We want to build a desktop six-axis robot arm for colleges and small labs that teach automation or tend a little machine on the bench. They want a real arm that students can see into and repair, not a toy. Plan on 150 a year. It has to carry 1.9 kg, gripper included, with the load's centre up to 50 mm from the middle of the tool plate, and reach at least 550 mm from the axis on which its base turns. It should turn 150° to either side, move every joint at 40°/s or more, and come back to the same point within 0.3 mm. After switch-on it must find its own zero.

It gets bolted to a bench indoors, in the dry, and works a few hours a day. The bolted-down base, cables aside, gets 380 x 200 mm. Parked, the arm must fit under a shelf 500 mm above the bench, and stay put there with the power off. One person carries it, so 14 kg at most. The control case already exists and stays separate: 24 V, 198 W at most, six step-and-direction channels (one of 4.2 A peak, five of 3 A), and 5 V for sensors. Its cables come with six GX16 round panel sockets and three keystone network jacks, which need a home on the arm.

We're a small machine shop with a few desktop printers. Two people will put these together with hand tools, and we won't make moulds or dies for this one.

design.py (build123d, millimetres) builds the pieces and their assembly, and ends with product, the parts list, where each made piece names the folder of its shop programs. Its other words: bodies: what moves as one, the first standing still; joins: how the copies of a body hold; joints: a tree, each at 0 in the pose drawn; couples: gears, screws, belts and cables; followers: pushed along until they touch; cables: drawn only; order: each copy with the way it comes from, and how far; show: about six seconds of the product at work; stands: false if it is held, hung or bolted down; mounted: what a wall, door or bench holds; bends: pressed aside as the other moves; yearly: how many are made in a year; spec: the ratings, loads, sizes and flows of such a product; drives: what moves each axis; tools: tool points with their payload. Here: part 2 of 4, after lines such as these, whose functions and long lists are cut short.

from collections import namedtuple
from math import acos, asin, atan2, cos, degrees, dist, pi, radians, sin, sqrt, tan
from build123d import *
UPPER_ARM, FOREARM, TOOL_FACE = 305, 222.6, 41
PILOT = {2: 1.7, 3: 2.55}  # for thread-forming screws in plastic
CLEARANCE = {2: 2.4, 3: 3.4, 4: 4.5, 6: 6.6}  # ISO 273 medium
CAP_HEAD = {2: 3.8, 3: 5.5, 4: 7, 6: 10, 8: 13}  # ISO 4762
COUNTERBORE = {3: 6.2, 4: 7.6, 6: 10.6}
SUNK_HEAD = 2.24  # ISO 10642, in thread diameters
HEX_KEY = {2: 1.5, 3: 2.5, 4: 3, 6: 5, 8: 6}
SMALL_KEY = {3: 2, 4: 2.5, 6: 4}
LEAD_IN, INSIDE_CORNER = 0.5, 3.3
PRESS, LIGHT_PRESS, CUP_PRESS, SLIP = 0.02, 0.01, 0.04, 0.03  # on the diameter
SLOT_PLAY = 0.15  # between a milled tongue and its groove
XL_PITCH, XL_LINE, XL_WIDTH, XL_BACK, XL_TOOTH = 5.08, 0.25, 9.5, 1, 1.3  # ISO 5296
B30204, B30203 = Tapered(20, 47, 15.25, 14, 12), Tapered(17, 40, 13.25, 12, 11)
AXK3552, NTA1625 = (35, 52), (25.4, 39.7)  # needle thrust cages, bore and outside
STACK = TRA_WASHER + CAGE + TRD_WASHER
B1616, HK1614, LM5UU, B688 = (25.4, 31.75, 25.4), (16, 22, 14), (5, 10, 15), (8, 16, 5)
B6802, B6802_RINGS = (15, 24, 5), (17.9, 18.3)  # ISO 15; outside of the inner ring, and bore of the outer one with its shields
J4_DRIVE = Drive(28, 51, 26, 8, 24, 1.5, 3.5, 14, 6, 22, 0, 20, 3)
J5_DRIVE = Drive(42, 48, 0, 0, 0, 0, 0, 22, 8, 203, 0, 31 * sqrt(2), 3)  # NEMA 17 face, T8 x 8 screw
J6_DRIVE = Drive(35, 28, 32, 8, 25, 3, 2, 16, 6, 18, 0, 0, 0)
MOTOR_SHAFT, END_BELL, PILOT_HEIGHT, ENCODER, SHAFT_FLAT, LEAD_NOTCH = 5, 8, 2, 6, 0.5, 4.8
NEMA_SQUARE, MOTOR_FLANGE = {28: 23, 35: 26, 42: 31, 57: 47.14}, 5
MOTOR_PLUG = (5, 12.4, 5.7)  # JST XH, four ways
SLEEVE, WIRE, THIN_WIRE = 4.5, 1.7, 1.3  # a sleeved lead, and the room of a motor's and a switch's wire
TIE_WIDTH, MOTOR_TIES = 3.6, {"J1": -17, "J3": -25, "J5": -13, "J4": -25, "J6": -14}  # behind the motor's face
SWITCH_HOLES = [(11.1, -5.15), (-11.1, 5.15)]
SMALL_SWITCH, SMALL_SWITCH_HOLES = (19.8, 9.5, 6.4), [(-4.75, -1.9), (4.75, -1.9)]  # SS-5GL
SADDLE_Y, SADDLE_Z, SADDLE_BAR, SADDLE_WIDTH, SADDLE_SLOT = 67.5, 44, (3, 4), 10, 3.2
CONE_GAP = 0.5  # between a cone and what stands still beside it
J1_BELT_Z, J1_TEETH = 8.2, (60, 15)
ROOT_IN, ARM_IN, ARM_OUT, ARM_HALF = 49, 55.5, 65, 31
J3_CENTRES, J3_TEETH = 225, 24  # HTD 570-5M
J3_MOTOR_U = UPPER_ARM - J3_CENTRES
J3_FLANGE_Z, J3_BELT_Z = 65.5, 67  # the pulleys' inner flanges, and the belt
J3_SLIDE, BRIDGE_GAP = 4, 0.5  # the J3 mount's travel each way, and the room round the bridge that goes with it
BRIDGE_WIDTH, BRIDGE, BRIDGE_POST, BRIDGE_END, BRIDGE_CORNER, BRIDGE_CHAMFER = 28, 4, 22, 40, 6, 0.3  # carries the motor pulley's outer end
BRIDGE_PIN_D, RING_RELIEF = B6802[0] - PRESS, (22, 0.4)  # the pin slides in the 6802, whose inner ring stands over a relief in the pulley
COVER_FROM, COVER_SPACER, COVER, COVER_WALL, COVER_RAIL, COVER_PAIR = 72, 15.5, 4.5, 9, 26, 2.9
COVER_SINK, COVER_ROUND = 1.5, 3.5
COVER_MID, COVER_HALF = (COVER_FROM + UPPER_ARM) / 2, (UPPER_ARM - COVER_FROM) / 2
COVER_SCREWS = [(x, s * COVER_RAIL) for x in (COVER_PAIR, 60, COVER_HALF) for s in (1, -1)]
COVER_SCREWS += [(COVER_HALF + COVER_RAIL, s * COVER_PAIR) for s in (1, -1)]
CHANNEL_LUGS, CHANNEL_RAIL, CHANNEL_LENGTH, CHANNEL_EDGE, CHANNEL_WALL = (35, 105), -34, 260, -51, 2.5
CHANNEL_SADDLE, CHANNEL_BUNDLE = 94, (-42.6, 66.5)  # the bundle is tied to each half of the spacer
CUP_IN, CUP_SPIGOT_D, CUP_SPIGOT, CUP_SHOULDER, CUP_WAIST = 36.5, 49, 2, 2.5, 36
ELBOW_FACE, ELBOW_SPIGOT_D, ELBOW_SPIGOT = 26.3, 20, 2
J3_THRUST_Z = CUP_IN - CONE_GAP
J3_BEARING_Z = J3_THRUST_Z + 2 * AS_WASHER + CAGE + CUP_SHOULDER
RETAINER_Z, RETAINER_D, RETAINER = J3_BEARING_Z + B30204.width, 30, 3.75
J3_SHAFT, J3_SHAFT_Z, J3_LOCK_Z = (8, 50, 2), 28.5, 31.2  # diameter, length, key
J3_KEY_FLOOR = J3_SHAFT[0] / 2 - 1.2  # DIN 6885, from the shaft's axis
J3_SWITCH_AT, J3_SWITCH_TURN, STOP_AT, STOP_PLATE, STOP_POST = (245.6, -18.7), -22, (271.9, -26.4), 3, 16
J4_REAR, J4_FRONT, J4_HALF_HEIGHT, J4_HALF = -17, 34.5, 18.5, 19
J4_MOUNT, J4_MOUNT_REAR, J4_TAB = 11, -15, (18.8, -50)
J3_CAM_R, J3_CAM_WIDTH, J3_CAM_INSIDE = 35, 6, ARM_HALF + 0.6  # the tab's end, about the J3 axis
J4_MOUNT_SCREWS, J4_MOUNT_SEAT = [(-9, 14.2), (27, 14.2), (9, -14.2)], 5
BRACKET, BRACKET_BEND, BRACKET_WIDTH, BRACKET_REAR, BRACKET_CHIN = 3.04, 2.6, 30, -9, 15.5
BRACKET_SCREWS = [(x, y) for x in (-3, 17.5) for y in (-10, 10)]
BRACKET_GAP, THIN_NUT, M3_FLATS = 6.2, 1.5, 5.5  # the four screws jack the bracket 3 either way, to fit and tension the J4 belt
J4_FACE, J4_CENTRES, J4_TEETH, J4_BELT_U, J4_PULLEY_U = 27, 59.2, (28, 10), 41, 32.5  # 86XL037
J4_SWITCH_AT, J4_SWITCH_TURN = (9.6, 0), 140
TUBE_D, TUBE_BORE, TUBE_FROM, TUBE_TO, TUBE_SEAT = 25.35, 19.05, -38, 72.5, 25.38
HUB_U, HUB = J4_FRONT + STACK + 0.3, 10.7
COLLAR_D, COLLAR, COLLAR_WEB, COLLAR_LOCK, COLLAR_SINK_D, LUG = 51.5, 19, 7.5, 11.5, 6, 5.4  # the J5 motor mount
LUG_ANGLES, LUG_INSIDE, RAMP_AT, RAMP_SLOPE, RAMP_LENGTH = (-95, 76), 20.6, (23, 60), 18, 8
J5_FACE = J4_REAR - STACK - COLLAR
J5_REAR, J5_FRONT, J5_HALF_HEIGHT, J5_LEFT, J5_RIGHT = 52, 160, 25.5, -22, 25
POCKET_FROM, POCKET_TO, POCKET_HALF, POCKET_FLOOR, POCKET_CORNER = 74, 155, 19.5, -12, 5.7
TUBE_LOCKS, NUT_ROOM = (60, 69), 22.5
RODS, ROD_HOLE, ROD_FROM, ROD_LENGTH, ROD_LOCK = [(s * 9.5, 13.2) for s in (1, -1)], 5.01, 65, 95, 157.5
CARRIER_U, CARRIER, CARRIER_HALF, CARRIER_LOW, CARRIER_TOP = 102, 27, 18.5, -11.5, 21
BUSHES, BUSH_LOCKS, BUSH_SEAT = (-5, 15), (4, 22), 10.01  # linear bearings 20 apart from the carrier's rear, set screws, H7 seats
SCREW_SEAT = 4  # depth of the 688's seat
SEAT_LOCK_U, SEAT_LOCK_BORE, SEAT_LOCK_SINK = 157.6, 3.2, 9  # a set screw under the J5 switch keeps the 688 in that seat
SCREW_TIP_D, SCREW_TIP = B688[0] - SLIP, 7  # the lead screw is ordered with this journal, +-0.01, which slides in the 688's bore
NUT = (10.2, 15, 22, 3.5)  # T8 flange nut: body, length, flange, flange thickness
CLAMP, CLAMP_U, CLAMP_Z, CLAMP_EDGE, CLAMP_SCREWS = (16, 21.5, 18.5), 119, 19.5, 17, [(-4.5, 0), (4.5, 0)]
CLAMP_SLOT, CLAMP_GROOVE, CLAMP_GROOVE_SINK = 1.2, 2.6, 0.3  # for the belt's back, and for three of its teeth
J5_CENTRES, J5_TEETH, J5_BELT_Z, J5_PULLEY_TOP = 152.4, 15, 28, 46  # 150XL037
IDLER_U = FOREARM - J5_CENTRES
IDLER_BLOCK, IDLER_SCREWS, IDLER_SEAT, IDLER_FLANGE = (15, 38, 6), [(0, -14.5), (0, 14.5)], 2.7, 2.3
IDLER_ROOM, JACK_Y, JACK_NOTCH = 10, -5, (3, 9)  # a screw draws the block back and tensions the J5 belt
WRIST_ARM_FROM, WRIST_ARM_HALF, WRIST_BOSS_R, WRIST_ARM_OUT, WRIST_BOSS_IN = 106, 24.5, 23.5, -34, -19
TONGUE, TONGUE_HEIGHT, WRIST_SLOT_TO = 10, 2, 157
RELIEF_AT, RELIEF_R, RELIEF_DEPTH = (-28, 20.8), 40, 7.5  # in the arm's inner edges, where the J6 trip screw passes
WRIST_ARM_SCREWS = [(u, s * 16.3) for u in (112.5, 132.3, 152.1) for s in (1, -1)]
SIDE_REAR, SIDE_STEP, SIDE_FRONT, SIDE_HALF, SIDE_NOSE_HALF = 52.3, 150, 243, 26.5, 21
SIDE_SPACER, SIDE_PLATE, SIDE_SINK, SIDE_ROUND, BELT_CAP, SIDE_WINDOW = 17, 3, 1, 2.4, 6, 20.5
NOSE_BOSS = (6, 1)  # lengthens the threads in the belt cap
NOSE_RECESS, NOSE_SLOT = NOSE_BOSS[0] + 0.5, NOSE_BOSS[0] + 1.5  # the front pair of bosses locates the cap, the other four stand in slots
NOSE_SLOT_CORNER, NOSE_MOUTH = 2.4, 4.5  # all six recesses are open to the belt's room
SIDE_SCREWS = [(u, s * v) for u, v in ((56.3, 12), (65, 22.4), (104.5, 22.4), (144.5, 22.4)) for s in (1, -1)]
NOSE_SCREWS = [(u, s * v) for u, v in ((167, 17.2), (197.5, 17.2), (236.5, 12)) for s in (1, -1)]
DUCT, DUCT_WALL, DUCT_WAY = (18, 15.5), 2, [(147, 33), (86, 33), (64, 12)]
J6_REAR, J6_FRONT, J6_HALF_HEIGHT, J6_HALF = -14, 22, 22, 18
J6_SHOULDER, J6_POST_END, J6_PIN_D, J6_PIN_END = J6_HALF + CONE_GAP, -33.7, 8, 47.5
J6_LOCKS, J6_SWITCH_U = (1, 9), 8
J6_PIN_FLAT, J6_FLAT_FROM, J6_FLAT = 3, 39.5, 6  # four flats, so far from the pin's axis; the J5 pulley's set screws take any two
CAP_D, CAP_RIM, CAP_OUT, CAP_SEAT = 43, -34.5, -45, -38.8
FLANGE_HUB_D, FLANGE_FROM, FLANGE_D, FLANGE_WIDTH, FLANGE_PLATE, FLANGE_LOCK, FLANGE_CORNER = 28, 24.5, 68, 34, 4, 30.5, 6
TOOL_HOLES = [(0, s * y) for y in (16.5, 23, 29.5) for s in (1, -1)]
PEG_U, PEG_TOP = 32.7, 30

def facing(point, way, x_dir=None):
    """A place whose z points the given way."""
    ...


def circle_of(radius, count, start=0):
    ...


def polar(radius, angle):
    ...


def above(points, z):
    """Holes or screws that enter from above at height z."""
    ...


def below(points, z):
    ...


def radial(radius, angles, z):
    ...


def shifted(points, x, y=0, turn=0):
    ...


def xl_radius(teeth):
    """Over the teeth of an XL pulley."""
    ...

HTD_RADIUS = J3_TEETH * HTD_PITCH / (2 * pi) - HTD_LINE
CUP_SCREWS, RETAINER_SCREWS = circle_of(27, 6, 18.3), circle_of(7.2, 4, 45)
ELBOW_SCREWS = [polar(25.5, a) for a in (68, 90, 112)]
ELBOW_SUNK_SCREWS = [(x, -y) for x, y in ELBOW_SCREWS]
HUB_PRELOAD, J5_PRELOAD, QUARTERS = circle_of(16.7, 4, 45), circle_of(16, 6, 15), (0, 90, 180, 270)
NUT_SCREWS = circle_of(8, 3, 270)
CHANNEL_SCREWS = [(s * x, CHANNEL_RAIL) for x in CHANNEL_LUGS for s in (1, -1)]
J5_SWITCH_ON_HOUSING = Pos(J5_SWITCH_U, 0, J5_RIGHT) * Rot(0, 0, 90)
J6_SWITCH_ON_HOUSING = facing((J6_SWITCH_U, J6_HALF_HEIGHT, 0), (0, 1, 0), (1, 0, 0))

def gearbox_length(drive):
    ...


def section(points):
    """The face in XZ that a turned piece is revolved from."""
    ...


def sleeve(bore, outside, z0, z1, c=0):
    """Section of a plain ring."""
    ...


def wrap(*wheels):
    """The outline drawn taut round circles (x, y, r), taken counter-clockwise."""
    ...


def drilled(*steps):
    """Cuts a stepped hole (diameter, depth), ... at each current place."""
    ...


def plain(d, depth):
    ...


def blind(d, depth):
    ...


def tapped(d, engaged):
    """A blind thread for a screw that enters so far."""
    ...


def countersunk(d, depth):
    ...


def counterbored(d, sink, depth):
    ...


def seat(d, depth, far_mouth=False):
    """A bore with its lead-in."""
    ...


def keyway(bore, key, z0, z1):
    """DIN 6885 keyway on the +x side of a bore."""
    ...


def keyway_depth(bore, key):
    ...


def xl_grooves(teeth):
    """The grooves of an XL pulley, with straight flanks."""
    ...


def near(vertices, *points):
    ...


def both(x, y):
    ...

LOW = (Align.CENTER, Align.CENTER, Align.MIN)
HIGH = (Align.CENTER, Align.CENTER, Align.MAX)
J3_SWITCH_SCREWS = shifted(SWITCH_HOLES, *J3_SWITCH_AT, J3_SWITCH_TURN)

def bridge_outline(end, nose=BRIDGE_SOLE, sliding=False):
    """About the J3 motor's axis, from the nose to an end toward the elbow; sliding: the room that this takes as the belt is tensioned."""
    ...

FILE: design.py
def half_cover(half):
    """One half of the upper arm's cover, from the seam."""
    return wrap((0.05, half, 0), (0.05, -half, 0), (COVER_HALF, 0, half))


def make_arm_cover_spacer():
    with BuildPart() as part:
        with BuildSketch():
            add(half_cover(ARM_HALF))
            add(half_cover(ARM_HALF - COVER_WALL), mode=Mode.SUBTRACT)
            with Locations(*[(x, CHANNEL_RAIL + 2) for x in CHANNEL_LUGS]):
                SlotCenterToCenter(4, 7, rotation=90)
            with Locations(*COVER_SCREWS):
                Circle(CLEARANCE[3] / 2, mode=Mode.SUBTRACT)
            with Locations((CHANNEL_SADDLE, -ARM_HALF)):
                Rectangle(SADDLE_WIDTH, 2 * (SADDLE_BAR[0] + 2.5))
        extrude(amount=COVER_SPACER / 2, both=True)
        with BuildSketch(Plane.YZ.offset(CHANNEL_SADDLE)), Locations((-ARM_HALF, 0)):  # the tie goes round this bar
            Rectangle(10, COVER_SPACER, align=(Align.MAX, Align.CENTER))
            with Locations((-2.5, 0)):
                Rectangle(*SADDLE_BAR, align=(Align.MAX, Align.CENTER), mode=Mode.SUBTRACT)
        extrude(amount=SADDLE_SLOT / 2, both=True, mode=Mode.SUBTRACT)
        with Locations(*above([(x, CHANNEL_RAIL) for x in CHANNEL_LUGS], COVER_SPACER / 2)):
            plain(PILOT[2], COVER_SPACER)
    return part.part


def make_arm_cover():
    with BuildPart() as part:
        extrude(half_cover(ARM_HALF), COVER)
        fillet([e for e in part.edges().group_by(Axis.Z)[-1] if e.center().X > 1], COVER_ROUND)
        with Locations(*above(COVER_SCREWS, COVER)):
            counterbored(3, COVER_SINK, COVER)
        room = Pos(COVER_MID - J3_MOTOR_U, 0) * Rot(0, 0, 180) * bridge_outline(BRIDGE_END, B6802[1] / 2, sliding=True)
        extrude(room, BRIDGE_TOP + BRIDGE_GAP - ARM_OUT - COVER_SPACER, mode=Mode.SUBTRACT)  # over the J3 bridge
    return part.part


def make_cable_channel():
    top, edge = COVER_SPACER + CHANNEL_WALL, -ARM_HALF - 0.2
    with BuildPart() as part:
        for inset, mode in ((0, Mode.ADD), (CHANNEL_WALL, Mode.SUBTRACT)):
            with BuildSketch(Plane.YZ) as profile:
                with Locations((CHANNEL_EDGE + inset, 0)):
                    Rectangle(edge - CHANNEL_EDGE - inset, top - inset, align=Align.MIN)
                fillet(near(profile.vertices(), (CHANNEL_EDGE, top)), 11 - inset)
            extrude(amount=CHANNEL_LENGTH / 2, both=True, mode=mode)
        with Locations(*above(CHANNEL_SCREWS, top)):
            plain(CLEARANCE[2], CHANNEL_WALL)
    return part.part


CUP_LENGTH, J3_SEAT_R = ARM_IN - CUP_IN, (B30204.outside - PRESS) / 2
CUP_FLOOR = J3_BEARING_Z - CUP_IN
CUP_SECTION = [
    (AXK3552[1] / 2 + 0.2, 0, LEAD_IN), (ARM_HALF, 0, LEAD_IN), (ARM_HALF, CUP_LENGTH, 0.3), (CUP_SPIGOT_D / 2, CUP_LENGTH),
    (CUP_SPIGOT_D / 2, CUP_LENGTH + CUP_SPIGOT, 0.3), (J3_SEAT_R, CUP_LENGTH + CUP_SPIGOT, 0.3), (J3_SEAT_R, CUP_FLOOR),
    (CUP_WAIST / 2, CUP_FLOOR), (CUP_WAIST / 2, CUP_FLOOR - CUP_SHOULDER), (AXK3552[1] / 2 + 0.2, CUP_FLOOR - CUP_SHOULDER)]


def make_j3_bearing_cup():
    with BuildPart() as part:
        revolve(section(CUP_SECTION), Axis.Z)
        with Locations(*above(CUP_SCREWS, CUP_LENGTH)):
            tapped(3, 20 - (ARM_OUT - ARM_IN))
    return part.part


def make_j3_stop_block():
    holes = shifted(J3_SWITCH_SCREWS, -STOP_AT[0], -STOP_AT[1])
    with BuildPart() as part:
        extrude(wrap((0, 0, 5), (*holes[1], 5), (holes[1][0], 0, 5)), -STOP_PLATE)
        Cylinder(5, STOP_POST, align=HIGH)
        plain(CLEARANCE[4], STOP_POST)
        with Locations(*above(holes, 0)):
            plain(CLEARANCE[3], STOP_PLATE)
    return part.part


# ================================================================ elbow
J3_FLANGE, J3_SPINDLE_END = J3_THRUST_Z - ELBOW_FACE, RETAINER_Z - 0.25 - ELBOW_FACE
J3_SHANK_R, J3_BORE_R, J3_PILOT_R = (B30204.bore + PRESS) / 2, J3_SHAFT[0] / 2 + 0.01, AXK3552[0] / 2 - 0.05
J3_SPINDLE_SECTION = [
    (J3_BORE_R, -ELBOW_SPIGOT, 0.3), (ELBOW_SPIGOT_D / 2, -ELBOW_SPIGOT, LEAD_IN), (ELBOW_SPIGOT_D / 2, 0), (ARM_HALF, 0, 0.3),
    (ARM_HALF, J3_FLANGE, LEAD_IN), (J3_PILOT_R, J3_FLANGE), (J3_PILOT_R, J3_FLANGE + 4.5, LEAD_IN),
    (J3_SHANK_R, J3_FLANGE + 4.5), (J3_SHANK_R, J3_SPINDLE_END, LEAD_IN), (J3_BORE_R, J3_SPINDLE_END, 0.3)]


def make_j3_spindle():
    with BuildPart() as part:
        revolve(section(J3_SPINDLE_SECTION), Axis.Z)
        keyway(J3_SHAFT[0], J3_SHAFT[2], -ELBOW_SPIGOT, J3_SPINDLE_END)
        with Locations(*below(ELBOW_SCREWS + ELBOW_SUNK_SCREWS, 0)):
            plain(4, J3_FLANGE)
        with Locations(*above(RETAINER_SCREWS, J3_SPINDLE_END)):
            tapped(3, 6)
        with Locations(*radial(ARM_HALF, [180], J3_LOCK_Z - ELBOW_FACE)):
            drilled((CLEARANCE[4], 0), (CLEARANCE[4], 16), (4, 16.1), (4, ARM_HALF))
    return part.part


RETAINER_SECTION = sleeve(J3_SHAFT[0] + 0.2, RETAINER_D, 0, RETAINER, 0.3)

def make_j3_retainer():
    with BuildPart() as part:
        revolve(section(RETAINER_SECTION), Axis.Z)
        keyway(J3_SHAFT[0], J3_SHAFT[2], 0, RETAINER)
        with Locations(*above(RETAINER_SCREWS, RETAINER)):
            countersunk(3, RETAINER)
    return part.part


def make_j4_housing():
    length = J4_FRONT - J4_REAR
    with BuildPart() as part:
        with BuildSketch(Plane.XY.offset(-ELBOW_FACE)):
            Circle(ARM_HALF)
            with Locations((J4_REAR, 0)):  # the J5 motor mount turns here
                Rectangle(ARM_HALF, 2 * ARM_HALF, align=(Align.MAX, Align.CENTER), mode=Mode.SUBTRACT)
        extrude(amount=ELBOW_FACE - J4_HALF)
        with Locations((J4_REAR + length / 2, 0, 0)):
            Box(length, 2 * J4_HALF_HEIGHT, 2 * J4_HALF)
        with Locations(facing((J4_FRONT, 0, 0), (1, 0, 0))):
            seat(B1616[1] - CUP_PRESS, length, far_mouth=True)
        with Locations(*below([(0, 0)], -ELBOW_FACE)):
            seat(ELBOW_SPIGOT_D + SLIP, ELBOW_SPIGOT + CONE_GAP)
        with Locations(*above(ELBOW_SCREWS, -J4_HALF)):
            plain(CLEARANCE[4], ELBOW_FACE - J4_HALF)
        with Locations(*above(ELBOW_SUNK_SCREWS, -J4_HALF)):
            countersunk(4, ELBOW_FACE - J4_HALF)
        with Locations(*above(shifted(SWITCH_HOLES, *J4_SWITCH_AT, J4_SWITCH_TURN), J4_HALF)):
            tapped(3, 3.7)
        with Locations(*[facing((x, -J4_HALF_HEIGHT, z), (0, -1, 0)) for x, z in J4_MOUNT_SCREWS]):
            tapped(4, 10 - J4_MOUNT_SEAT)
    return part.part


def make_j4_motor_mount():
    """Its tab meets the J3 stop; the tab's end is a cam that holds the J3 switch shut from 54 past square up to there."""
    with BuildPart() as part:
        with BuildSketch():
            Polygon((J4_MOUNT_REAR, -J4_HALF), (J4_TAB[0], -J4_HALF), J4_TAB, (J4_FRONT, J4_TAB[1]), (J4_FRONT, J4_HALF),
                    (J4_MOUNT_REAR, J4_HALF), align=None)
        extrude(amount=J4_MOUNT)
        with BuildSketch(Plane.XZ.offset(J4_HALF)), Locations(Pos(0, -J4_HALF_HEIGHT) * Rot(0, 0, 45)):  # clears the J3 spindle and cup
            Rectangle(2 * J3_CAM_INSIDE, 2 * ARM_HALF)
        extrude(amount=-J4_TAB[1], mode=Mode.SUBTRACT)
        with BuildSketch(Plane.XZ.offset(-J4_TAB[1])), Locations((0, -J4_HALF_HEIGHT)):
            Circle(2 * J3_CAM_R)
            Circle(J3_CAM_R, mode=Mode.SUBTRACT)
        extrude(amount=-J3_CAM_WIDTH, mode=Mode.SUBTRACT)
        with Locations(*above(J4_MOUNT_SCREWS, J4_MOUNT)):
            counterbored(4, J4_MOUNT - J4_MOUNT_SEAT, J4_MOUNT)
        with Locations(*above(BRACKET_SCREWS, J4_MOUNT)):
            plain(3, J4_MOUNT)
    return part.part


BRACKET_DROP = J4_CENTRES - J4_HALF_HEIGHT - J4_MOUNT - BRACKET_GAP  # from its back to the motor's axis
J4_MOTOR_SCREWS, J4_PILOT_HOLE = circle_of(J4_DRIVE.bolts / 2, 4, 45), J4_DRIVE.pilot + 0.4


def make_j4_bracket():
    front, chin = J4_FACE + BRACKET, BRACKET_DROP + BRACKET_CHIN
    with BuildPart() as part:
        with BuildSketch(Plane.XZ) as profile:
            Polygon((BRACKET_REAR, 0), (front, 0), (front, chin), (J4_FACE, chin), (J4_FACE, BRACKET), (BRACKET_REAR, BRACKET), align=None)
            fillet(near(profile.vertices(), (front, 0)), BRACKET_BEND + BRACKET)
            fillet(near(profile.vertices(), (J4_FACE, BRACKET)), BRACKET_BEND)
        extrude(amount=BRACKET_WIDTH / 2, both=True)
        with Locations(*above(BRACKET_SCREWS, BRACKET)):
            plain(CLEARANCE[3], BRACKET)
        with Locations(facing((front, 0, BRACKET_DROP), (1, 0, 0), (0, 1, 0))):
            plain(J4_PILOT_HOLE, BRACKET)
            with Locations(*J4_MOTOR_SCREWS):
                plain(CLEARANCE[3], BRACKET)
    return part.part


# ================================================================ forearm
TUBE_SECTION = sleeve(TUBE_BORE, TUBE_D, 0, TUBE_TO - TUBE_FROM, LEAD_IN)
# A set screw can't bite the hard tube, so collar, hub and J5 housing are keyed to it by screws in seats
LOCK_SEAT, SEATED_TIP, OPPOSITE = (4.1, 1), 1.2, (0, 180)
TUBE_SEATS = [(J5_FACE + COLLAR_LOCK, OPPOSITE), (HUB_U + HUB / 2, OPPOSITE), (TUBE_LOCKS[0], [270])]


def tube_locks(u, angles, seated, length):
    """Set screws on the tube; those at the seated angles stand in a drilled seat."""
    return [radial(TUBE_D / 2 + length - SEATED_TIP * (angle in seated), [angle], u)[0] for angle in angles]


def make_j4_tube():
    with BuildPart() as part:
        revolve(section(TUBE_SECTION), Axis.Z)
        for u, angles in TUBE_SEATS:
            with Locations(*radial(TUBE_D / 2, angles, u - TUBE_FROM)):
                blind(*LOCK_SEAT)
    return part.part


HUB_SECTION = [(TUBE_SEAT / 2, 0, LEAD_IN), (xl_radius(J4_TEETH[0]), 0), (xl_radius(J4_TEETH[0]), HUB), (TUBE_SEAT / 2, HUB, LEAD_IN)]


def make_j4_hub():
    with BuildPart() as part:
        revolve(section(HUB_SECTION), Axis.Z)
        extrude(xl_grooves(J4_TEETH[0]), HUB, dir=(0, 0, 1), mode=Mode.SUBTRACT)
        with Locations(*above(HUB_PRELOAD, HUB)):
            plain(4, HUB)
        with Locations(*radial(xl_radius(J4_TEETH[0]), QUARTERS, HUB / 2)):
            plain(4, 12)
    return part.part


COLLAR_FLOOR = TUBE_FROM - J5_FACE
COLLAR_SECTION = [
    ((J5_DRIVE.pilot + SLIP) / 2, 0, LEAD_IN), (COLLAR_D / 2, 0, LEAD_IN), (COLLAR_D / 2, COLLAR + LUG), (LUG_INSIDE, COLLAR + LUG),
    (LUG_INSIDE, COLLAR), (TUBE_SEAT / 2, COLLAR, LEAD_IN), (TUBE_SEAT / 2, COLLAR_FLOOR), ((J5_DRIVE.pilot + SLIP) / 2, COLLAR_FLOOR)]
J5_MOTOR_SCREWS = circle_of(J5_DRIVE.bolts / 2, 4, 45)
LUG_RAMP = Pos(*polar(*RAMP_AT), COLLAR + LUG) * Rot(0, 0, (RAMP_AT[1] + LUG_ANGLES[1]) / 2) * Rot(-RAMP_SLOPE, 0, 0)  # y runs down it


def make_j5_motor_mount():
    """A collar on the tube; what is left of its rim holds the J4 switch shut over one half of the travel."""
    with BuildPart() as part:
        revolve(section(COLLAR_SECTION), Axis.Z)
        with BuildSketch(Plane.XY.offset(COLLAR)):
            Circle(COLLAR_D)
            Polygon((0, 0), *[polar(2 * COLLAR_D, a) for a in (LUG_ANGLES[0], 0, LUG_ANGLES[1])], align=None, mode=Mode.SUBTRACT)
        extrude(amount=LUG, mode=Mode.SUBTRACT)
        with Locations(LUG_RAMP):  # the roller rides up it where a square flank would bend the lever back
            Box(12, RAMP_LENGTH, LUG, align=(Align.CENTER, Align.MIN, Align.MIN), mode=Mode.SUBTRACT)
        with Locations(*above(J5_MOTOR_SCREWS, COLLAR + LUG)):
            plain(COLLAR_SINK_D, COLLAR + LUG - COLLAR_WEB)
            plain(CLEARANCE[3], COLLAR + LUG)
        with Locations(*radial(COLLAR_D / 2, QUARTERS, COLLAR_LOCK)):
            plain(4, 14)
    return part.part


JACK = facing((IDLER_BLOCK[0] / 2 - JACK_NOTCH[0], JACK_Y, -IDLER_BLOCK[2] / 2), (1, 0, 0))  # under the screw's head, on the idler block


def make_j5_housing():
    with BuildPart() as part:
        with BuildSketch(Plane.XY.offset(J5_LEFT)) as outline:
            with Locations((J5_REAR, 0)):
                Rectangle(J5_FRONT - J5_REAR, 2 * J5_HALF_HEIGHT, align=(Align.MIN, Align.CENTER))
            fillet(outline.vertices(), 10)
        extrude(amount=J5_RIGHT - J5_LEFT)
        with BuildSketch(Plane.XY.offset(J5_LEFT)):  # the bearing arm's tongue
            with Locations((WRIST_ARM_FROM, 0)):
                SlotOverall(44, TONGUE - SLOT_PLAY, align=(Align.MIN, Align.CENTER))
        extrude(amount=-TONGUE_HEIGHT)
        with BuildSketch(Plane.XY.offset(J5_RIGHT)):
            with Locations((POCKET_FROM, 0)):
                RectangleRounded(POCKET_TO - POCKET_FROM, 2 * POCKET_HALF, POCKET_CORNER, align=(Align.MIN, Align.CENTER))
        extrude(amount=POCKET_FLOOR - J5_RIGHT, mode=Mode.SUBTRACT)
        with BuildSketch(Plane.XY.offset(J5_RIGHT)):  # the idler block slides here
            with Locations((IDLER_U - IDLER_ROOM, 0)):
                RectangleRounded(40, 2 * POCKET_HALF, POCKET_CORNER, align=(Align.MIN, Align.CENTER))
        extrude(amount=-IDLER_BLOCK[2], mode=Mode.SUBTRACT)
        with Locations(facing((J5_REAR, 0, 0), (-1, 0, 0))):
            seat(TUBE_SEAT, TUBE_TO - J5_REAR)
            plain(NUT_ROOM, POCKET_FROM - J5_REAR)
        with Locations(facing((J5_FRONT, 0, 0), (1, 0, 0))):
            seat(B688[1] - LIGHT_PRESS, SCREW_SEAT)
            plain(14, J5_FRONT - POCKET_TO)
        with Locations(*[facing((J5_REAR, y, z), (-1, 0, 0)) for y, z in RODS]):
            plain(ROD_HOLE, J5_FRONT - J5_REAR)
        with Locations(facing((J5_REAR, JACK_Y, J5_RIGHT - IDLER_BLOCK[2] / 2), (-1, 0, 0))):
            plain(3, IDLER_U - IDLER_ROOM - J5_REAR)
        with Locations(*above([(ROD_LOCK, y) for y, z in RODS], J5_RIGHT)):
            plain(3, J5_RIGHT - RODS[0][1])
        with Locations((SEAT_LOCK_U, 0, J5_RIGHT)):
            blind(SEAT_LOCK_BORE, SEAT_LOCK_SINK)
            plain(3, J5_RIGHT)
        with Locations(*below([(u, 0) for u in TUBE_LOCKS], J5_LEFT)):
            plain(4, -J5_LEFT)
        with Locations(*below(WRIST_ARM_SCREWS, J5_LEFT)):
            tapped(4, 6)
        with Locations(*above(SIDE_SCREWS, J5_RIGHT)):
            tapped(3, 25 - SIDE_SPACER - SIDE_PLATE + SIDE_SINK)
        with Locations(*above(shifted(IDLER_SCREWS, IDLER_U), J5_RIGHT - IDLER_BLOCK[2])):
            tapped(3, 8 - IDLER_SEAT)
        with Locations(*[J5_SWITCH_ON_HOUSING * place for place in above(SMALL_SWITCH_HOLES, 0)]):
            tapped(2, 3.6)
    return part.part


def bearing_locks(x):
    return [facing((s * x, RODS[0][1], z), (s, 0, 0)) for s in (1, -1) for z in BUSH_LOCKS]


def make_j5_carrier():
    with BuildPart() as part:
        with BuildSketch():
            with Locations((0, CARRIER_LOW)):
                RectangleRounded(2 * CARRIER_HALF, CARRIER_TOP - CARRIER_LOW, 1, align=(Align.CENTER, Align.MIN))
        extrude(amount=CARRIER)
        with Locations((0, CLAMP_Z, CLAMP_U - CARRIER_U)):  # the clamp is keyed in this groove
            Box(2 * CARRIER_HALF, CARRIER_TOP, CLAMP[0] + SLOT_PLAY, align=(Align.CENTER, Align.MIN, Align.CENTER), mode=Mode.SUBTRACT)
        with Locations(*below([(0, 0)], 0)):
            seat(NUT[0] + 0.1, CARRIER)
        with Locations(*below(RODS, 0)):
            seat(BUSH_SEAT, CARRIER, far_mouth=True)
        with Locations(*below(NUT_SCREWS, 0)):
            tapped(3, 10 - NUT[3])
        with Locations(*[facing((y, CLAMP_Z, CLAMP_U - CARRIER_U + x), (0, 1, 0)) for x, y in CLAMP_SCREWS]):
            tapped(3, 25 - CLAMP[2])
        with Locations(*bearing_locks(CARRIER_HALF)):
            plain(3, CARRIER_HALF - RODS[0][0])
    return part.part


BELT_BACK = xl_radius(J5_TEETH) + XL_BACK
CLAMP_LAND, CLAMP_FLOOR = BELT_BACK - (XL_BACK + CLAMP_SLOT) / 2, J5_BELT_Z - 0.2 - CLAMP_Z


def belt_locks(y):
    return [facing((s * XL_PITCH, y, J5_BELT_Z + XL_WIDTH / 2 - CLAMP_Z), (0, 1, 0)) for s in (1, -1)]


def make_belt_clamp():
    """Three of the belt's teeth lie in its grooves, and the slot is too narrow for them to climb out; the set screws take up the play."""
    with BuildPart() as part:
        with Locations((0, CLAMP_EDGE)):
            Box(*CLAMP, align=(Align.CENTER, Align.MAX, Align.MIN))
        with BuildSketch(Plane.XY.offset(CLAMP_FLOOR)):
            with Locations((0, CLAMP_LAND + CLAMP_SLOT / 2)):
                Rectangle(CLAMP[0], CLAMP_SLOT)
            with Locations((0, CLAMP_LAND - CLAMP_GROOVE_SINK)), GridLocations(XL_PITCH, 0, 3, 1):
                Circle(CLAMP_GROOVE / 2)
        extrude(amount=CLAMP[2], mode=Mode.SUBTRACT)
        with Locations(*above(CLAMP_SCREWS, CLAMP[2])):
            plain(CLEARANCE[3], CLAMP[2])
        with Locations(*belt_locks(CLAMP_EDGE)):
            plain(3, CLAMP_EDGE - BELT_BACK)
    return part.part


def make_idler_block():
    with BuildPart() as part:
        with BuildSketch():
            RectangleRounded(*IDLER_BLOCK[:2], 4)
            with Locations((IDLER_BLOCK[0] / 2, JACK_Y)):
                RectangleRounded(2 * JACK_NOTCH[0], JACK_NOTCH[1], 1.7, mode=Mode.SUBTRACT)
            with Locations(*IDLER_SCREWS):
                SlotCenterToCenter(4, CLEARANCE[3], mode=Mode.SUBTRACT)
        extrude(amount=-IDLER_BLOCK[2])
        with BuildSketch():
            with Locations(*IDLER_SCREWS):
                SlotCenterToCenter(4, COUNTERBORE[3])
        extrude(amount=IDLER_SEAT - IDLER_BLOCK[2], mode=Mode.SUBTRACT)
        plain(4, IDLER_BLOCK[2])
        with Locations(JACK):
            plain(CLEARANCE[3], IDLER_BLOCK[0])
    return part.part


POST_R, POST_TOP, POST_SEAT, POST_ROOT = (HK1614[0] - SLIP) / 2, SIDE_SPACER - CONE_GAP, 4.5, 0.45
IDLER_POST_SECTION = [
    (CLEARANCE[4] / 2, 0), (10.5, 0, 0.3), (10.5, IDLER_FLANGE, 0.3), (POST_R, IDLER_FLANGE, POST_ROOT), (POST_R, POST_TOP, LEAD_IN),
    (COUNTERBORE[4] / 2, POST_TOP, 0.3), (COUNTERBORE[4] / 2, POST_SEAT), (CLEARANCE[4] / 2, POST_SEAT)]


def make_idler_post():
    with BuildPart() as part:
        revolve(section(IDLER_POST_SECTION), Axis.Z)
    return part.part


def make_wrist_bearing_arm():
    rear, thick, boss = WRIST_ARM_FROM - FOREARM, J5_LEFT - WRIST_ARM_OUT, WRIST_BOSS_IN - WRIST_ARM_OUT
    with BuildPart() as part:
        with BuildSketch():
            add(wrap((0, 0, WRIST_BOSS_R), (rear, WRIST_ARM_HALF, 0), (rear, -WRIST_ARM_HALF, 0)))
            with Locations((rear, 0)):
                RectangleRounded(2 * (WRIST_SLOT_TO - WRIST_ARM_FROM), TONGUE, INSIDE_CORNER, mode=Mode.SUBTRACT)
        extrude(amount=thick, dir=(0, 0, 1))
        with Locations(*above(both(RELIEF_AT[0], RELIEF_AT[1] + RELIEF_R), thick)):
            plain(2 * RELIEF_R, RELIEF_DEPTH)
        Cylinder(WRIST_BOSS_R - 0.3, boss, align=LOW)
        with Locations((0, 0, boss)):
            seat(B30203.outside - PRESS, B30203.width - CONE_GAP)
            plain(28, boss)
        with Locations(*below(shifted(WRIST_ARM_SCREWS, -FOREARM), 0)):
            countersunk(4, thick)
        with Locations(*[facing((u - FOREARM, WRIST_ARM_HALF, thick / 2), (0, 1, 0)) for u in (122.4, 142.2)]):
            blind(3.3, 5)
    return part.part


def side_outline():
    """The side plate and its spacer: wide over the J5 housing, narrow over the wrist."""
    with BuildSketch() as outline:
        half = [(SIDE_REAR, SIDE_HALF), (SIDE_STEP, SIDE_HALF), (SIDE_STEP + 5, SIDE_NOSE_HALF), (SIDE_FRONT, SIDE_NOSE_HALF)]
        Polygon(*[(x, -y) for x, y in half], *half[::-1], align=None)
        for corner, radius in zip(half, (14, 5, 5, 16)):
            fillet(near(outline.vertices(), *both(*corner)), radius)
    return outline.sketch


def make_side_spacer():
    duct_way = [(u, J5_HALF_HEIGHT + 0.2, z - J5_RIGHT) for u, z in DUCT_WAY]
    with BuildPart() as part:
        with BuildLine() as way:
            FilletPolyline(*duct_way, radius=14)
        with BuildSketch(Plane(duct_way[0], x_dir=(0, 0, -1), z_dir=(1, 0, 0))):  # the J6 leads' channel
            for inset, mode in ((0, Mode.ADD), (DUCT_WALL, Mode.SUBTRACT)):
                half, rise = DUCT[0] / 2 - inset, DUCT[1] - DUCT[0] / 2
                add(wrap((-half, 0, 0), (half, 0, 0), (0, rise, half)), mode=mode)
        sweep(path=way.line)
        with BuildSketch():
            add(side_outline())
            add(wrap((IDLER_U, 0, 14.5), (88, -14.5, 4), (147, -14.5, 4), (147, 14.5, 4), (88, 14.5, 4)), mode=Mode.SUBTRACT)
            add(wrap((IDLER_U, 0, 14), (FOREARM, 0, 14)), mode=Mode.SUBTRACT)
            with Locations((FOREARM, 0)):
                Circle(15, mode=Mode.SUBTRACT)
            with Locations(*SIDE_SCREWS, *NOSE_SCREWS):
                Circle(CLEARANCE[3] / 2, mode=Mode.SUBTRACT)
        extrude(amount=SIDE_SPACER)
        with BuildSketch():
            for u, v in NOSE_SCREWS[-2:]:
                with Locations((u, v)):
                    Circle(NOSE_RECESS / 2)
                    Rectangle(NOSE_RECESS, NOSE_MOUTH, degrees(atan2(v, u - FOREARM)), align=(Align.MAX, Align.CENTER))
            for u, v in NOSE_SCREWS[:-2:2]:
                with Locations((u, 0)):
                    RectangleRounded(NOSE_SLOT, 2 * v + NOSE_RECESS, NOSE_SLOT_CORNER)
        extrude(amount=NOSE_BOSS[1], mode=Mode.SUBTRACT)
        with Locations((J5_FRONT + 2, SIDE_NOSE_HALF - 4, 0)):  # the J5 switch's leads
            Box(4, 12, 4, align=LOW, mode=Mode.SUBTRACT)
    return part.part


def make_side_plate():
    with BuildPart() as part:
        extrude(side_outline(), SIDE_PLATE)
        fillet(part.edges().group_by(Axis.Z)[-1], SIDE_ROUND)
        with Locations((FOREARM, 0, SIDE_PLATE)):
            plain(SIDE_WINDOW, SIDE_PLATE)
        with Locations(*above(SIDE_SCREWS + NOSE_SCREWS, SIDE_PLATE)):
            counterbored(3, SIDE_SINK, SIDE_PLATE)
    return part.part


def make_belt_cap():
    """Shuts the wrist belt's room toward the J6 motor."""
    with BuildPart() as part:
        extrude(side_outline(), -BELT_CAP)
        split(bisect_by=Plane.YZ.offset(J5_FRONT + 0.3))
        with Locations((FOREARM, 0)):
            plain(13, BELT_CAP)
        with Locations(*above(NOSE_SCREWS, NOSE_BOSS[1])):
            Cylinder(NOSE_BOSS[0] / 2, NOSE_BOSS[1], align=HIGH)
            plain(PILOT[3], NOSE_BOSS[1] + BELT_CAP)
    return part.part


# ================================================================ wrist
J6_POST_R, J6_PIN_R, J6_BLANK_R = (B30203.bore + PRESS) / 2, (J6_PIN_D - SLIP) / 2, 31.3
J5_PULLEY_Z = J5_BELT_Z - 2
J6_HOUSING_SECTION = [
    (0, J6_POST_END), (J6_POST_R, J6_POST_END, LEAD_IN), (J6_POST_R, -J6_SHOULDER), (11.5, -J6_SHOULDER), (11.5, -J6_HALF),
    (J6_BLANK_R, -J6_HALF), (J6_BLANK_R, J6_HALF), (6, J6_HALF), (6, J5_PULLEY_Z, 0.3), (J6_PIN_R, J5_PULLEY_Z),
    (J6_PIN_R, J6_PIN_END, LEAD_IN), (0, J6_PIN_END)]


def j6_locks(y):
    return [facing((u, s * y, 0), (0, s, 0)) for u in J6_LOCKS for s in (1, -1)]


def make_j6_housing():
    with BuildPart() as part:
        revolve(section(J6_HOUSING_SECTION), Axis.Z)
        with BuildSketch(Plane.XY.offset(-J6_HALF)) as block:
            with Locations((J6_REAR, 0)):
                Rectangle(J6_FRONT - J6_REAR, 2 * J6_HALF_HEIGHT, align=(Align.MIN, Align.CENTER))
            chamfer(block.vertices().group_by(Axis.X)[-1], 1)
        extrude(amount=J6_PIN_END + J6_HALF, both=True, mode=Mode.INTERSECT)
        with Locations(*radial(J6_PIN_FLAT, QUARTERS, J6_FLAT_FROM + J6_FLAT / 2)):
            Box(J6_FLAT, J6_FLAT, J6_PIN_R, align=LOW, mode=Mode.SUBTRACT)
        with Locations(facing((J6_REAR, 0, 0), (-1, 0, 0))):
            seat(J6_DRIVE.barrel + SLIP, J6_FRONT - J6_REAR)
        with Locations(*below([(0, 0)], J6_POST_END)):
            tapped(6, 9)
        with Locations(*j6_locks(J6_HALF_HEIGHT)):
            plain(3, 8)
        with Locations(*[J6_SWITCH_ON_HOUSING * place for place in above(SWITCH_HOLES, 0)]):
            tapped(3, 3.7)
    return part.part


CAP_FLOOR, CAP_BOSS_R = WRIST_ARM_OUT - STACK - 0.2, NTA1625[0] / 2 - 0.05
CAP_SECTION = [
    (COUNTERBORE[6] / 2, CAP_OUT, 0.3), (CAP_D / 2, CAP_OUT, 2), (CAP_D / 2, CAP_RIM, 0.3), (NTA1625[1] / 2 + 0.2, CAP_RIM, 0.3),
    (NTA1625[1] / 2 + 0.2, CAP_FLOOR), (CAP_BOSS_R, CAP_FLOOR), (CAP_BOSS_R, J6_POST_END, LEAD_IN),
    (CLEARANCE[6] / 2, J6_POST_END), (CLEARANCE[6] / 2, CAP_SEAT), (COUNTERBORE[6] / 2, CAP_SEAT)]


def make_wrist_bearing_cap():
    with BuildPart() as part:
        revolve(section(CAP_SECTION), Axis.Z)
        with Locations(*below(J5_PRELOAD, CAP_OUT)):
            plain(4, CAP_FLOOR - CAP_OUT)
    return part.part


FLANGE_BORE_R = (J6_DRIVE.shaft + PRESS) / 2
FLANGE_SECTION = [
    (FLANGE_BORE_R, FLANGE_FROM, 0.3), (FLANGE_HUB_D / 2, FLANGE_FROM, LEAD_IN), (FLANGE_HUB_D / 2, TOOL_FACE - FLANGE_PLATE),
    (FLANGE_D / 2, TOOL_FACE - FLANGE_PLATE, 0.3), (FLANGE_D / 2, TOOL_FACE, 0.3), (FLANGE_BORE_R, TOOL_FACE, 0.3)]


def make_tool_flange():
    with BuildPart() as part:
        revolve(section(FLANGE_SECTION), Axis.Z)
        with BuildSketch() as plate:
            Circle(FLANGE_D / 2)
            Rectangle(FLANGE_WIDTH, 2 * FLANGE_D, mode=Mode.INTERSECT)
            fillet([v for v in plate.vertices() if abs(v.X) > FLANGE_HUB_D / 2], FLANGE_CORNER)
        extrude(amount=2 * TOOL_FACE, mode=Mode.INTERSECT)
        with Locations(*above(TOOL_HOLES, TOOL_FACE)):
            plain(3, FLANGE_PLATE)
        with Locations(*radial(FLANGE_HUB_D / 2, (90, 270), FLANGE_LOCK)):
            plain(4, FLANGE_HUB_D / 2)
        with Locations(*radial(FLANGE_HUB_D / 2, [0], PEG_U)):
            plain(3, FLANGE_HUB_D / 2)
    return part.part


def make_trip_peg():
    """Holds the screw that trips the J6 switch."""
    with BuildPart() as part:
        revolve(section([(1.7, 10), (4.2, 10), (4.2, 17), (3, PEG_TOP), (1.7, PEG_TOP)]), Axis.Z)
        Cylinder(FLANGE_HUB_D / 2 + 0.04, 10, rotation=(90, 0, 0), mode=Mode.SUBTRACT)
    return part.part


# ================================================================ bought parts
def turned(points):
    with BuildPart() as part:
        revolve(section(points), Axis.Z)
    return part.part


def socket_screw(points, key, top, depth):
    with BuildPart() as part:
        revolve(section(points), Axis.Z)
        with BuildSketch(Plane.XY.offset(top)):
            RegularPolygon(key / 2, 6, major_radius=False)
        extrude(amount=-depth, mode=Mode.SUBTRACT)
    return part.part


def shank(d, length):
    return [(0, -length), (d / 2, -length, min(0.12 * d, 0.6))]


def make_cap_screw(d, length):
    head = CAP_HEAD[d] / 2
    return socket_screw(shank(d, length) + [(d / 2, 0), (head, 0), (head, d, 0.1 * d), (0, d)], HEX_KEY[d], d, 0.55 * d)


def make_sunk_screw(d, length):
    head = SUNK_HEAD * d / 2
    return socket_screw(shank(d, length) + [(d / 2, d / 2 - head), (head, 0), (0, 0)], SMALL_KEY[d], 0, 0.44 * d)


def make_set_screw(d, length):
    return socket_screw(shank(d, length) + [(d / 2, 0), (0, 0)], d / 2, 0, 0.5 * d)


def make_pan_screw(d, length):
    head, high = {2: 2, 3: 2.8}[d], 0.8 * d
    with BuildPart() as part:
        revolve(section(shank(d, length) + [(d / 2, 0), (head, 0), (head, 0.45 * high), (0.58 * head, high), (0, high)]), Axis.Z)
        with BuildSketch(Plane.XY.offset(high)):
            Rectangle(d, d / 4)
            Rectangle(d / 4, d)
        extrude(amount=-0.55 * high, mode=Mode.SUBTRACT)
    return part.part

def make_hex_screw(length):
    with BuildPart() as part:
        revolve(section(shank(3, length) + [(1.5, 0), (0, 0)]), Axis.Z)
        with BuildSketch():
            RegularPolygon(M3_FLATS / 2, 6, major_radius=False)
        extrude(amount=2)
    return part.part


def make_thin_nut():
    with BuildPart() as part:
        with BuildSketch():
            RegularPolygon(M3_FLATS / 2, 6, major_radius=False)
            Circle(1.5, mode=Mode.SUBTRACT)
        extrude(amount=THIN_NUT)
    return part.part


def make_ring(bore, outside, width, c=0):
    return turned(sleeve(bore, outside, 0, width, c))


def race(bearing, z):
    """Radius of a tapered bearing's outer race; z runs from the cup's back face."""
    wall = (bearing.outside - bearing.bore) / 2
    return bearing.outside / 2 - wall * (0.36 - 0.22 * z / bearing.cup)


def make_cup(bearing):
    r = bearing.outside / 2
    return turned([(race(bearing, 0), 0), (r, 0, 1), (r, bearing.cup, 0.3), (race(bearing, bearing.cup), bearing.cup)])


def make_cone(bearing):
    """Inner ring with its rollers and cage."""
    r, front, wall = bearing.bore / 2, bearing.width - bearing.cone, (bearing.outside - bearing.bore) / 2
    low, high = front + 1.5, bearing.cup - 0.5
    return turned([(r, front, 0.3), (r + 0.25 * wall, front), (r + 0.25 * wall, low), (race(bearing, low) - 0.02, low),
                   (race(bearing, high) - 0.02, high), (r + 0.45 * wall, high + 0.5), (r + 0.45 * wall, bearing.width), (r, bearing.width, 1)])


def motor_outline(frame, corner):
    return wrap(*[(x, y, 0) for a in QUARTERS for x, y in shifted([(frame / 2, corner - frame / 2), (frame / 2, frame / 2 - corner)], 0, 0, a)])


def rotor_radius(drive):
    return 0.3 * drive.frame


def motor_bolts(drive):
    return circle_of(NEMA_SQUARE[drive.frame] / sqrt(2), 4, 45)


def screw_head(d, height, room, depth):
    """The head of one of a bought unit's own screws, standing in its recess at each current place."""
    top = depth - height
    drilled((room, 0), (room, depth), (d, depth), (d, top), (0.4 * d, top), (0.4 * d, top + height / 2))


def make_motor(drive):
    """A stepper's stator and end bells, behind its face at z = 0."""
    bolts, shaft = motor_bolts(drive), MOTOR_SHAFT if drive.barrel else drive.shaft
    with BuildPart() as part:
        extrude(motor_outline(drive.frame - 0.4, 0.13 * drive.frame), -drive.motor)
        extrude(motor_outline(drive.frame, 0.08 * drive.frame), -END_BELL)
        extrude(Pos(0, 0, -drive.motor) * motor_outline(drive.frame, 0.08 * drive.frame), END_BELL)
        if drive.frame == 57:
            with Locations(*below(bolts, -drive.motor)):
                plain(13, drive.motor - MOTOR_FLANGE)
                plain(CLEARANCE[4], drive.motor)
            with Locations(*below(circle_of(28.5, 4, 28), -drive.motor)):
                screw_head(3.8, 1.5, 4.6, 1.8)
        else:
            with Locations(*below(bolts, -drive.motor)):
                screw_head(0.11 * drive.frame, 2, 0.14 * drive.frame, 2.5)
        if not drive.barrel:
            Cylinder(drive.pilot / 2, PILOT_HEIGHT, align=LOW)
            with Locations(*above(bolts, 0)):
                plain(drive.thread, 6)
        with Locations((0, 0, -END_BELL)):
            plain(2 * rotor_radius(drive) + 0.5, drive.motor - 2 * END_BELL)
        with Locations((0, 0, PILOT_HEIGHT)):
            plain(shaft + 0.04, drive.motor + PILOT_HEIGHT)
    return part.part


def planet_width(drive):
    return 0.6 * drive.ring


def make_rotor(drive):
    """Rotor and shaft, with the encoder's magnet behind and the sun wheel or lead screw in front."""
    r = (MOTOR_SHAFT if drive.barrel else drive.shaft) / 2
    tip = drive.neck + drive.adaptor + planet_width(drive) - 0.5 if drive.barrel else drive.reach
    core, rear, front = rotor_radius(drive), END_BELL + 0.05 - drive.motor, -END_BELL - 0.05
    journal = [(r, tip - SCREW_TIP), (SCREW_TIP_D / 2, tip - SCREW_TIP), (SCREW_TIP_D / 2, tip, LEAD_IN)]
    end = [(r, tip, LEAD_IN)] if drive.barrel else journal
    return turned([(0, -drive.motor - 1), (r, -drive.motor - 1), (r, rear), (core, rear), (core, front), (r, front), *end, (0, tip)])


def make_encoder_cap(drive):
    r = min(drive.frame / 2 - 0.5, 21.5)
    with BuildPart() as part:
        revolve(section([(r - 7, 0), (r, 0), (r, -ENCODER, 0.4), (0, -ENCODER), (0, -4), (r - 7, -4)]), Axis.Z)
        with Locations(*below(both(0, r - 3.7), -ENCODER)):
            plain(6, 2.5)
        with Locations(*above(both(0, r - 3.7), 2.5 - ENCODER)):
            Cylinder(2.4, 2.2, align=HIGH)
        with Locations(*below(both(0, r - 3.7), -ENCODER)):
            plain(2, 1.5)
        with Locations(*below([*both(4.2, 7.5), *both(-4.2, 7.5)], -ENCODER)):
            plain(2.2, 1.5)
        with Locations((r, 0, 0)):  # the lead comes out here
            Box(16, 8, LEAD_NOTCH, align=HIGH, mode=Mode.SUBTRACT)
    return part.part


def make_encoder_box(drive):
    """The J4 motor's encoder has a square cover."""
    with BuildPart() as part:
        with BuildSketch():
            RectangleRounded(drive.frame - 1, drive.frame - 1, 2)
        extrude(amount=-ENCODER - 3)
        plain(drive.frame - 7, 4)
        with Locations(*below([(4.2, 6.9), (-4.2, -6.9)], -ENCODER - 3)):
            plain(2.2, 2)
        with Locations(*below(motor_bolts(drive)[1::2], -ENCODER - 3)):
            screw_head(3, 1.5, 5.6, 3)
        with Locations((drive.frame / 2, 0, 0)):
            Box(16, 8, LEAD_NOTCH, align=HIGH, mode=Mode.SUBTRACT)
    return part.part


def make_encoder_board(drive):
    """Magnetic, 4000 counts a turn"""
    with BuildPart() as part:
        with Locations((0, 0, -3)):
            Cylinder(min(drive.frame / 2 - 8, 14), 1, align=HIGH)
            Box(4, 4, 1, align=LOW)
    return part.part


def make_motor_plug(drive):
    """JST XH housing, keyed; 3 A, for 22 AWG wire."""
    with BuildPart() as part:
        with Locations((drive.frame / 2, 0, END_BELL / 2 - drive.motor)):
            Box(*MOTOR_PLUG, align=(Align.MIN, Align.CENTER, Align.CENTER))
    return part.part


def gearbox_bolts(drive):
    return circle_of(drive.bolts / 2, 4, 0 if drive.frame == 42 else 45)


def make_gearbox_front(drive):
    with BuildPart() as part:
        Cylinder(drive.barrel / 2, drive.front, align=HIGH)
        Cylinder(drive.pilot / 2, PILOT_HEIGHT, align=LOW)
        if drive.frame == 57:  # a square flange
            with BuildSketch():
                add(motor_outline(drive.frame + 1, 4))
                with Locations(*motor_bolts(drive)):
                    Circle(2.5, mode=Mode.SUBTRACT)
            extrude(amount=-0.65 * drive.front)
            with Locations(*above(gearbox_bolts(drive), 0)):
                screw_head(CAP_HEAD[drive.thread], drive.thread, COUNTERBORE[drive.thread], 3.5)
        elif drive.bolts:
            with Locations(*above(gearbox_bolts(drive), 0)):
                plain(drive.thread, drive.front - 0.5)
        if drive.frame == 42:  # windows between the threads
            with PolarLocations(drive.barrel / 2, 4, 45), Locations((0, 0, -0.6 * drive.front)):
                Box(6, 7, 4, mode=Mode.SUBTRACT)
        with Locations((0, 0, PILOT_HEIGHT)):
            plain(drive.shaft + 5.04, drive.front + PILOT_HEIGHT)
    return part.part


def ring_gear_radius(drive):
    return 0.38 * drive.barrel


def make_ring_gear(drive):
    with BuildPart() as part:
        revolve(section(sleeve(2 * ring_gear_radius(drive), drive.barrel, -drive.front - drive.ring, -drive.front, 0.2)), Axis.Z)
        if drive.frame == 28:
            with Locations(*radial(drive.barrel / 2, [80], 5 - drive.front - drive.ring)):
                screw_head(4.4, 1.2, 5, 1.6)
    return part.part


PLUG_D, PLUG = 8, 3


def adaptor_hole(drive):
    """The key for the sun wheel's clamp goes in here."""
    return radial(drive.frame / 2, [90], drive.adaptor / 2 - gearbox_length(drive))[0]


def make_gearbox_adaptor(drive):
    z = -drive.front - drive.ring
    with BuildPart() as part:
        with Locations((0, 0, z)):
            Cylinder(drive.barrel / 2, drive.neck, align=HIGH)
            extrude(Pos(0, 0, z - drive.neck) * motor_outline(drive.frame, 0.08 * drive.frame), -drive.adaptor)
            plain(MOTOR_SHAFT + 2, drive.neck + drive.adaptor)
        if drive.frame == 42:  # the motor's screws
            with Locations(*above(motor_bolts(drive), z)):
                plain(6.6, drive.neck)
            with Locations(*above(motor_bolts(drive), z - drive.neck)):
                add(socket_screw(sleeve(0, CAP_HEAD[3], 0, 3, 0.3), HEX_KEY[3], 3, 1.6))
        if drive.frame == 57:
            with Locations(*above(motor_bolts(drive), z - drive.neck)):
                plain(CLEARANCE[4], drive.adaptor)
        if drive.adaptor > PLUG_D:
            with Locations(adaptor_hole(drive)):
                plain(PLUG_D, PLUG)
    return part.part


def make_gearbox_output(drive):
    """Shaft, carrier and three planets."""
    r, journal, room = drive.shaft / 2, drive.shaft / 2 + 2.5, ring_gear_radius(drive)
    rear = 0.05 - drive.front - drive.ring
    web, planet = rear + planet_width(drive), (room - MOTOR_SHAFT / 2) / 2
    with BuildPart() as part:
        revolve(section([(0, web), (room - 1, web), (room - 1, -drive.front - 0.05), (journal, -drive.front - 0.05),
                         (journal, PILOT_HEIGHT - 0.5), (r, PILOT_HEIGHT - 0.5), (r, drive.reach, 0.5), (0, drive.reach)]), Axis.Z)
        with Locations(*above(circle_of(room - planet, 3), rear)):
            Cylinder(planet - 0.1, planet_width(drive), align=LOW)
        if drive.key:
            with Locations((0, 0, drive.reach - 1.5)):
                Box(keyway_depth(drive.shaft, drive.key) - 0.2, drive.key - 0.02, 0.6 * drive.reach, align=(Align.MIN, Align.CENTER, Align.MAX))
        else:
            with Locations((r - SHAFT_FLAT, 0, 5)):
                Box(r, 2 * r, drive.reach, align=(Align.MIN, Align.CENTER, Align.MIN), mode=Mode.SUBTRACT)
    return part.part


def make_cable_tie(drive, leads=SLEEVE / 2):
    """Round a motor, and over the leads on its plug's side."""
    stack, corner = drive.frame - 0.4, 0.13 * drive.frame
    rim = [p for a in QUARTERS for p in shifted([(stack / 2, corner - stack / 2), (stack / 2, stack / 2 - corner)], 0, 0, a)]
    hump = [(stack / 2 + leads, s * leads, leads) for s in (-1, 1) if leads]
    wheels = [(*rim[0], 0), *hump, *[(*p, 0) for p in rim[1:]]]
    with BuildPart() as part:
        with BuildSketch():
            add(wrap(*[(x, y, r + 1) for x, y, r in wheels]))
            with Locations((stack / 2 + 2 * leads, 0)):
                Rectangle(4, 5, align=(Align.MIN, Align.CENTER))
            add(wrap(*wheels), mode=Mode.SUBTRACT)
        extrude(amount=TIE_WIDTH)
    return part.part


def make_bundle_tie(across, beside):
    """Drawn round a bundle of that size, with its tail cut short."""
    corner = min(3, across / 2 - 0.1)
    with BuildPart() as part:
        with BuildSketch():
            RectangleRounded(across + 2, beside + 2, corner + 1)
            with Locations((0, beside / 2)):
                Rectangle(4, 4, align=(Align.CENTER, Align.MIN))
                Rectangle(1, 10, align=(Align.CENTER, Align.MIN))
            RectangleRounded(across, beside, corner, mode=Mode.SUBTRACT)
        extrude(amount=1.25, both=True)
    return part.part


# The hub stands on z = 0, then come the teeth; the set screws are at the height of lock and at the angles of turns.
Pulley = namedtuple("Pulley", "teeth radius flange hub_d hub width bore key screw lock turns")
J1_PINION = Pulley(J1_TEETH[1], xl_radius(J1_TEETH[1]), 28, 19, 8, 11.5, 8, 2, 4, 4, [180])
J3_WHEEL = Pulley(J3_TEETH, HTD_RADIUS, 42, 20, 3.5, 11, 8, 2, 3, 8.5, [0])  # its set screw bears on the long key, and keeps it in place
J3_PINION = J3_WHEEL._replace(hub=8, lock=13, turns=[180])  # with its longer hub it takes nearly the whole of the gearbox's key
J3_HUB_Z, J3_PINION_TOP = J3_FLANGE_Z - J3_PINION.hub, J3_FLANGE_Z + J3_PINION.width + 2
OUTBOARD_Z, BRIDGE_TOP = J3_PINION_TOP - B6802[2], J3_PINION_TOP + BRIDGE_GAP + BRIDGE  # the 6802 lies flush in that pulley
J4_PINION = Pulley(J4_TEETH[1], xl_radius(J4_TEETH[1]), 20, 14, 7, 10.4, 6, 0, 3, 3.5, [90])
J5_WHEEL = Pulley(J5_TEETH, xl_radius(J5_TEETH), 28, 19, 6.7, 11.3, 8, 0, 4, 3.35, [90, 180])


def lock_radius(pulley):
    """Where a set screw's thread begins: on the hub, or at the foot of a groove."""
    return pulley.hub_d / 2 if pulley.lock < pulley.hub else pulley.radius - 1.5


def make_small_pulley(pulley, bearing=None):
    length = pulley.hub + pulley.width + 2
    with BuildPart() as part:
        Cylinder(pulley.hub_d / 2, pulley.hub, align=LOW)
        with Locations((0, 0, pulley.hub), (0, 0, length - 1)):
            Cylinder(pulley.flange / 2, 1, align=LOW)
        with BuildSketch(Plane.XY.offset(pulley.hub + 1)):
            Circle(pulley.radius)
            with PolarLocations(pulley.radius - 0.3, pulley.teeth):
                Circle(1.45, mode=Mode.SUBTRACT)
        extrude(amount=pulley.width)
        with Locations(*below([(0, 0)], 0)):
            plain(pulley.bore + PRESS * bool(pulley.key or pulley.bore < 8), length)
        if pulley.key:
            keyway(pulley.bore, pulley.key, 0, length)
        if bearing:  # it is ordered with a stepped bore, the seat to ISO 286 M6
            with Locations((0, 0, length)):
                seat(bearing[1] - LIGHT_PRESS, bearing[2])
                plain(RING_RELIEF[0], bearing[2] + RING_RELIEF[1])
        with Locations(*radial(pulley.flange / 2, pulley.turns, pulley.lock)):
            plain(pulley.screw, pulley.flange / 2)
    return part.part


def pulley_screw(pulley, shaft_radius, length, k=0):
    return radial(shaft_radius + length, pulley.turns, pulley.lock)[k]


def make_belt(r0, r1, centres, pitch, width, back, tooth, idler=0):
    """A closed timing belt on wheels at x = 0 and x = centres."""
    normal = degrees(acos((r0 - r1) / centres))
    span = centres * sin(radians(normal))
    first, last = sqrt(2 * r0 * tooth) + 1.5, span - sqrt(2 * r1 * tooth) - 1.5
    runs = [Rot(0, 0, s * normal) * Pos(r0, -s * (first + k * pitch)) for s in (1, -1) for k in range(int((last - first) / pitch) + 1)]
    with BuildPart() as part:
        with BuildSketch():
            add(wrap((0, 0, r0 + back), (centres, 0, r1 + back)))
            add(wrap((0, 0, r0), (centres, 0, r1)), mode=Mode.SUBTRACT)
            with Locations(*runs):
                Polygon((0.2, 1.3), (-tooth, 0.7), (-tooth, -0.7), (0.2, -1.3), align=None)
            if idler:  # on a plain idler it runs on its teeth
                with Locations((centres, 0)), PolarLocations(r1, 7, -72, 168):
                    Polygon((0.2, 1.3), (idler - r1, 0.7), (idler - r1, -0.7), (0.2, -1.3), align=None)
        extrude(amount=width)
    return part.part


def make_xl_belt(teeth, centres, idler=0):
    return make_belt(*map(xl_radius, teeth), centres, XL_PITCH, XL_WIDTH, XL_BACK, XL_TOOTH, idler)


def make_keyed_shaft():
    d, length, key = J3_SHAFT
    with BuildPart() as part:
        revolve(section(sleeve(0, d, 0, length, 0.4)), Axis.Z)
        with Locations((J3_KEY_FLOOR, 0, 0)):
            Box(d, key, length, align=(Align.MIN, Align.CENTER, Align.MIN), mode=Mode.SUBTRACT)
    return part.part


def make_key():
    length, key = J3_SHAFT[1:]
    with BuildPart() as part:
        with Locations((J3_KEY_FLOOR, 0, 0)):
            Box(key, key, length, align=(Align.MIN, Align.CENTER, Align.MIN))
    return part.part


def make_lead_nut():
    body, length, flange, thick = NUT
    bore = J5_DRIVE.shaft / 2 + 0.02
    with BuildPart() as part:
        revolve(section([(bore, -thick), (flange / 2, -thick), (flange / 2, 0), (body / 2, 0), (body / 2, length - thick, 0.3), (bore, length - thick)]), Axis.Z)
        with Locations(*above(NUT_SCREWS, 0)):
            plain(CLEARANCE[3], thick)
    return part.part
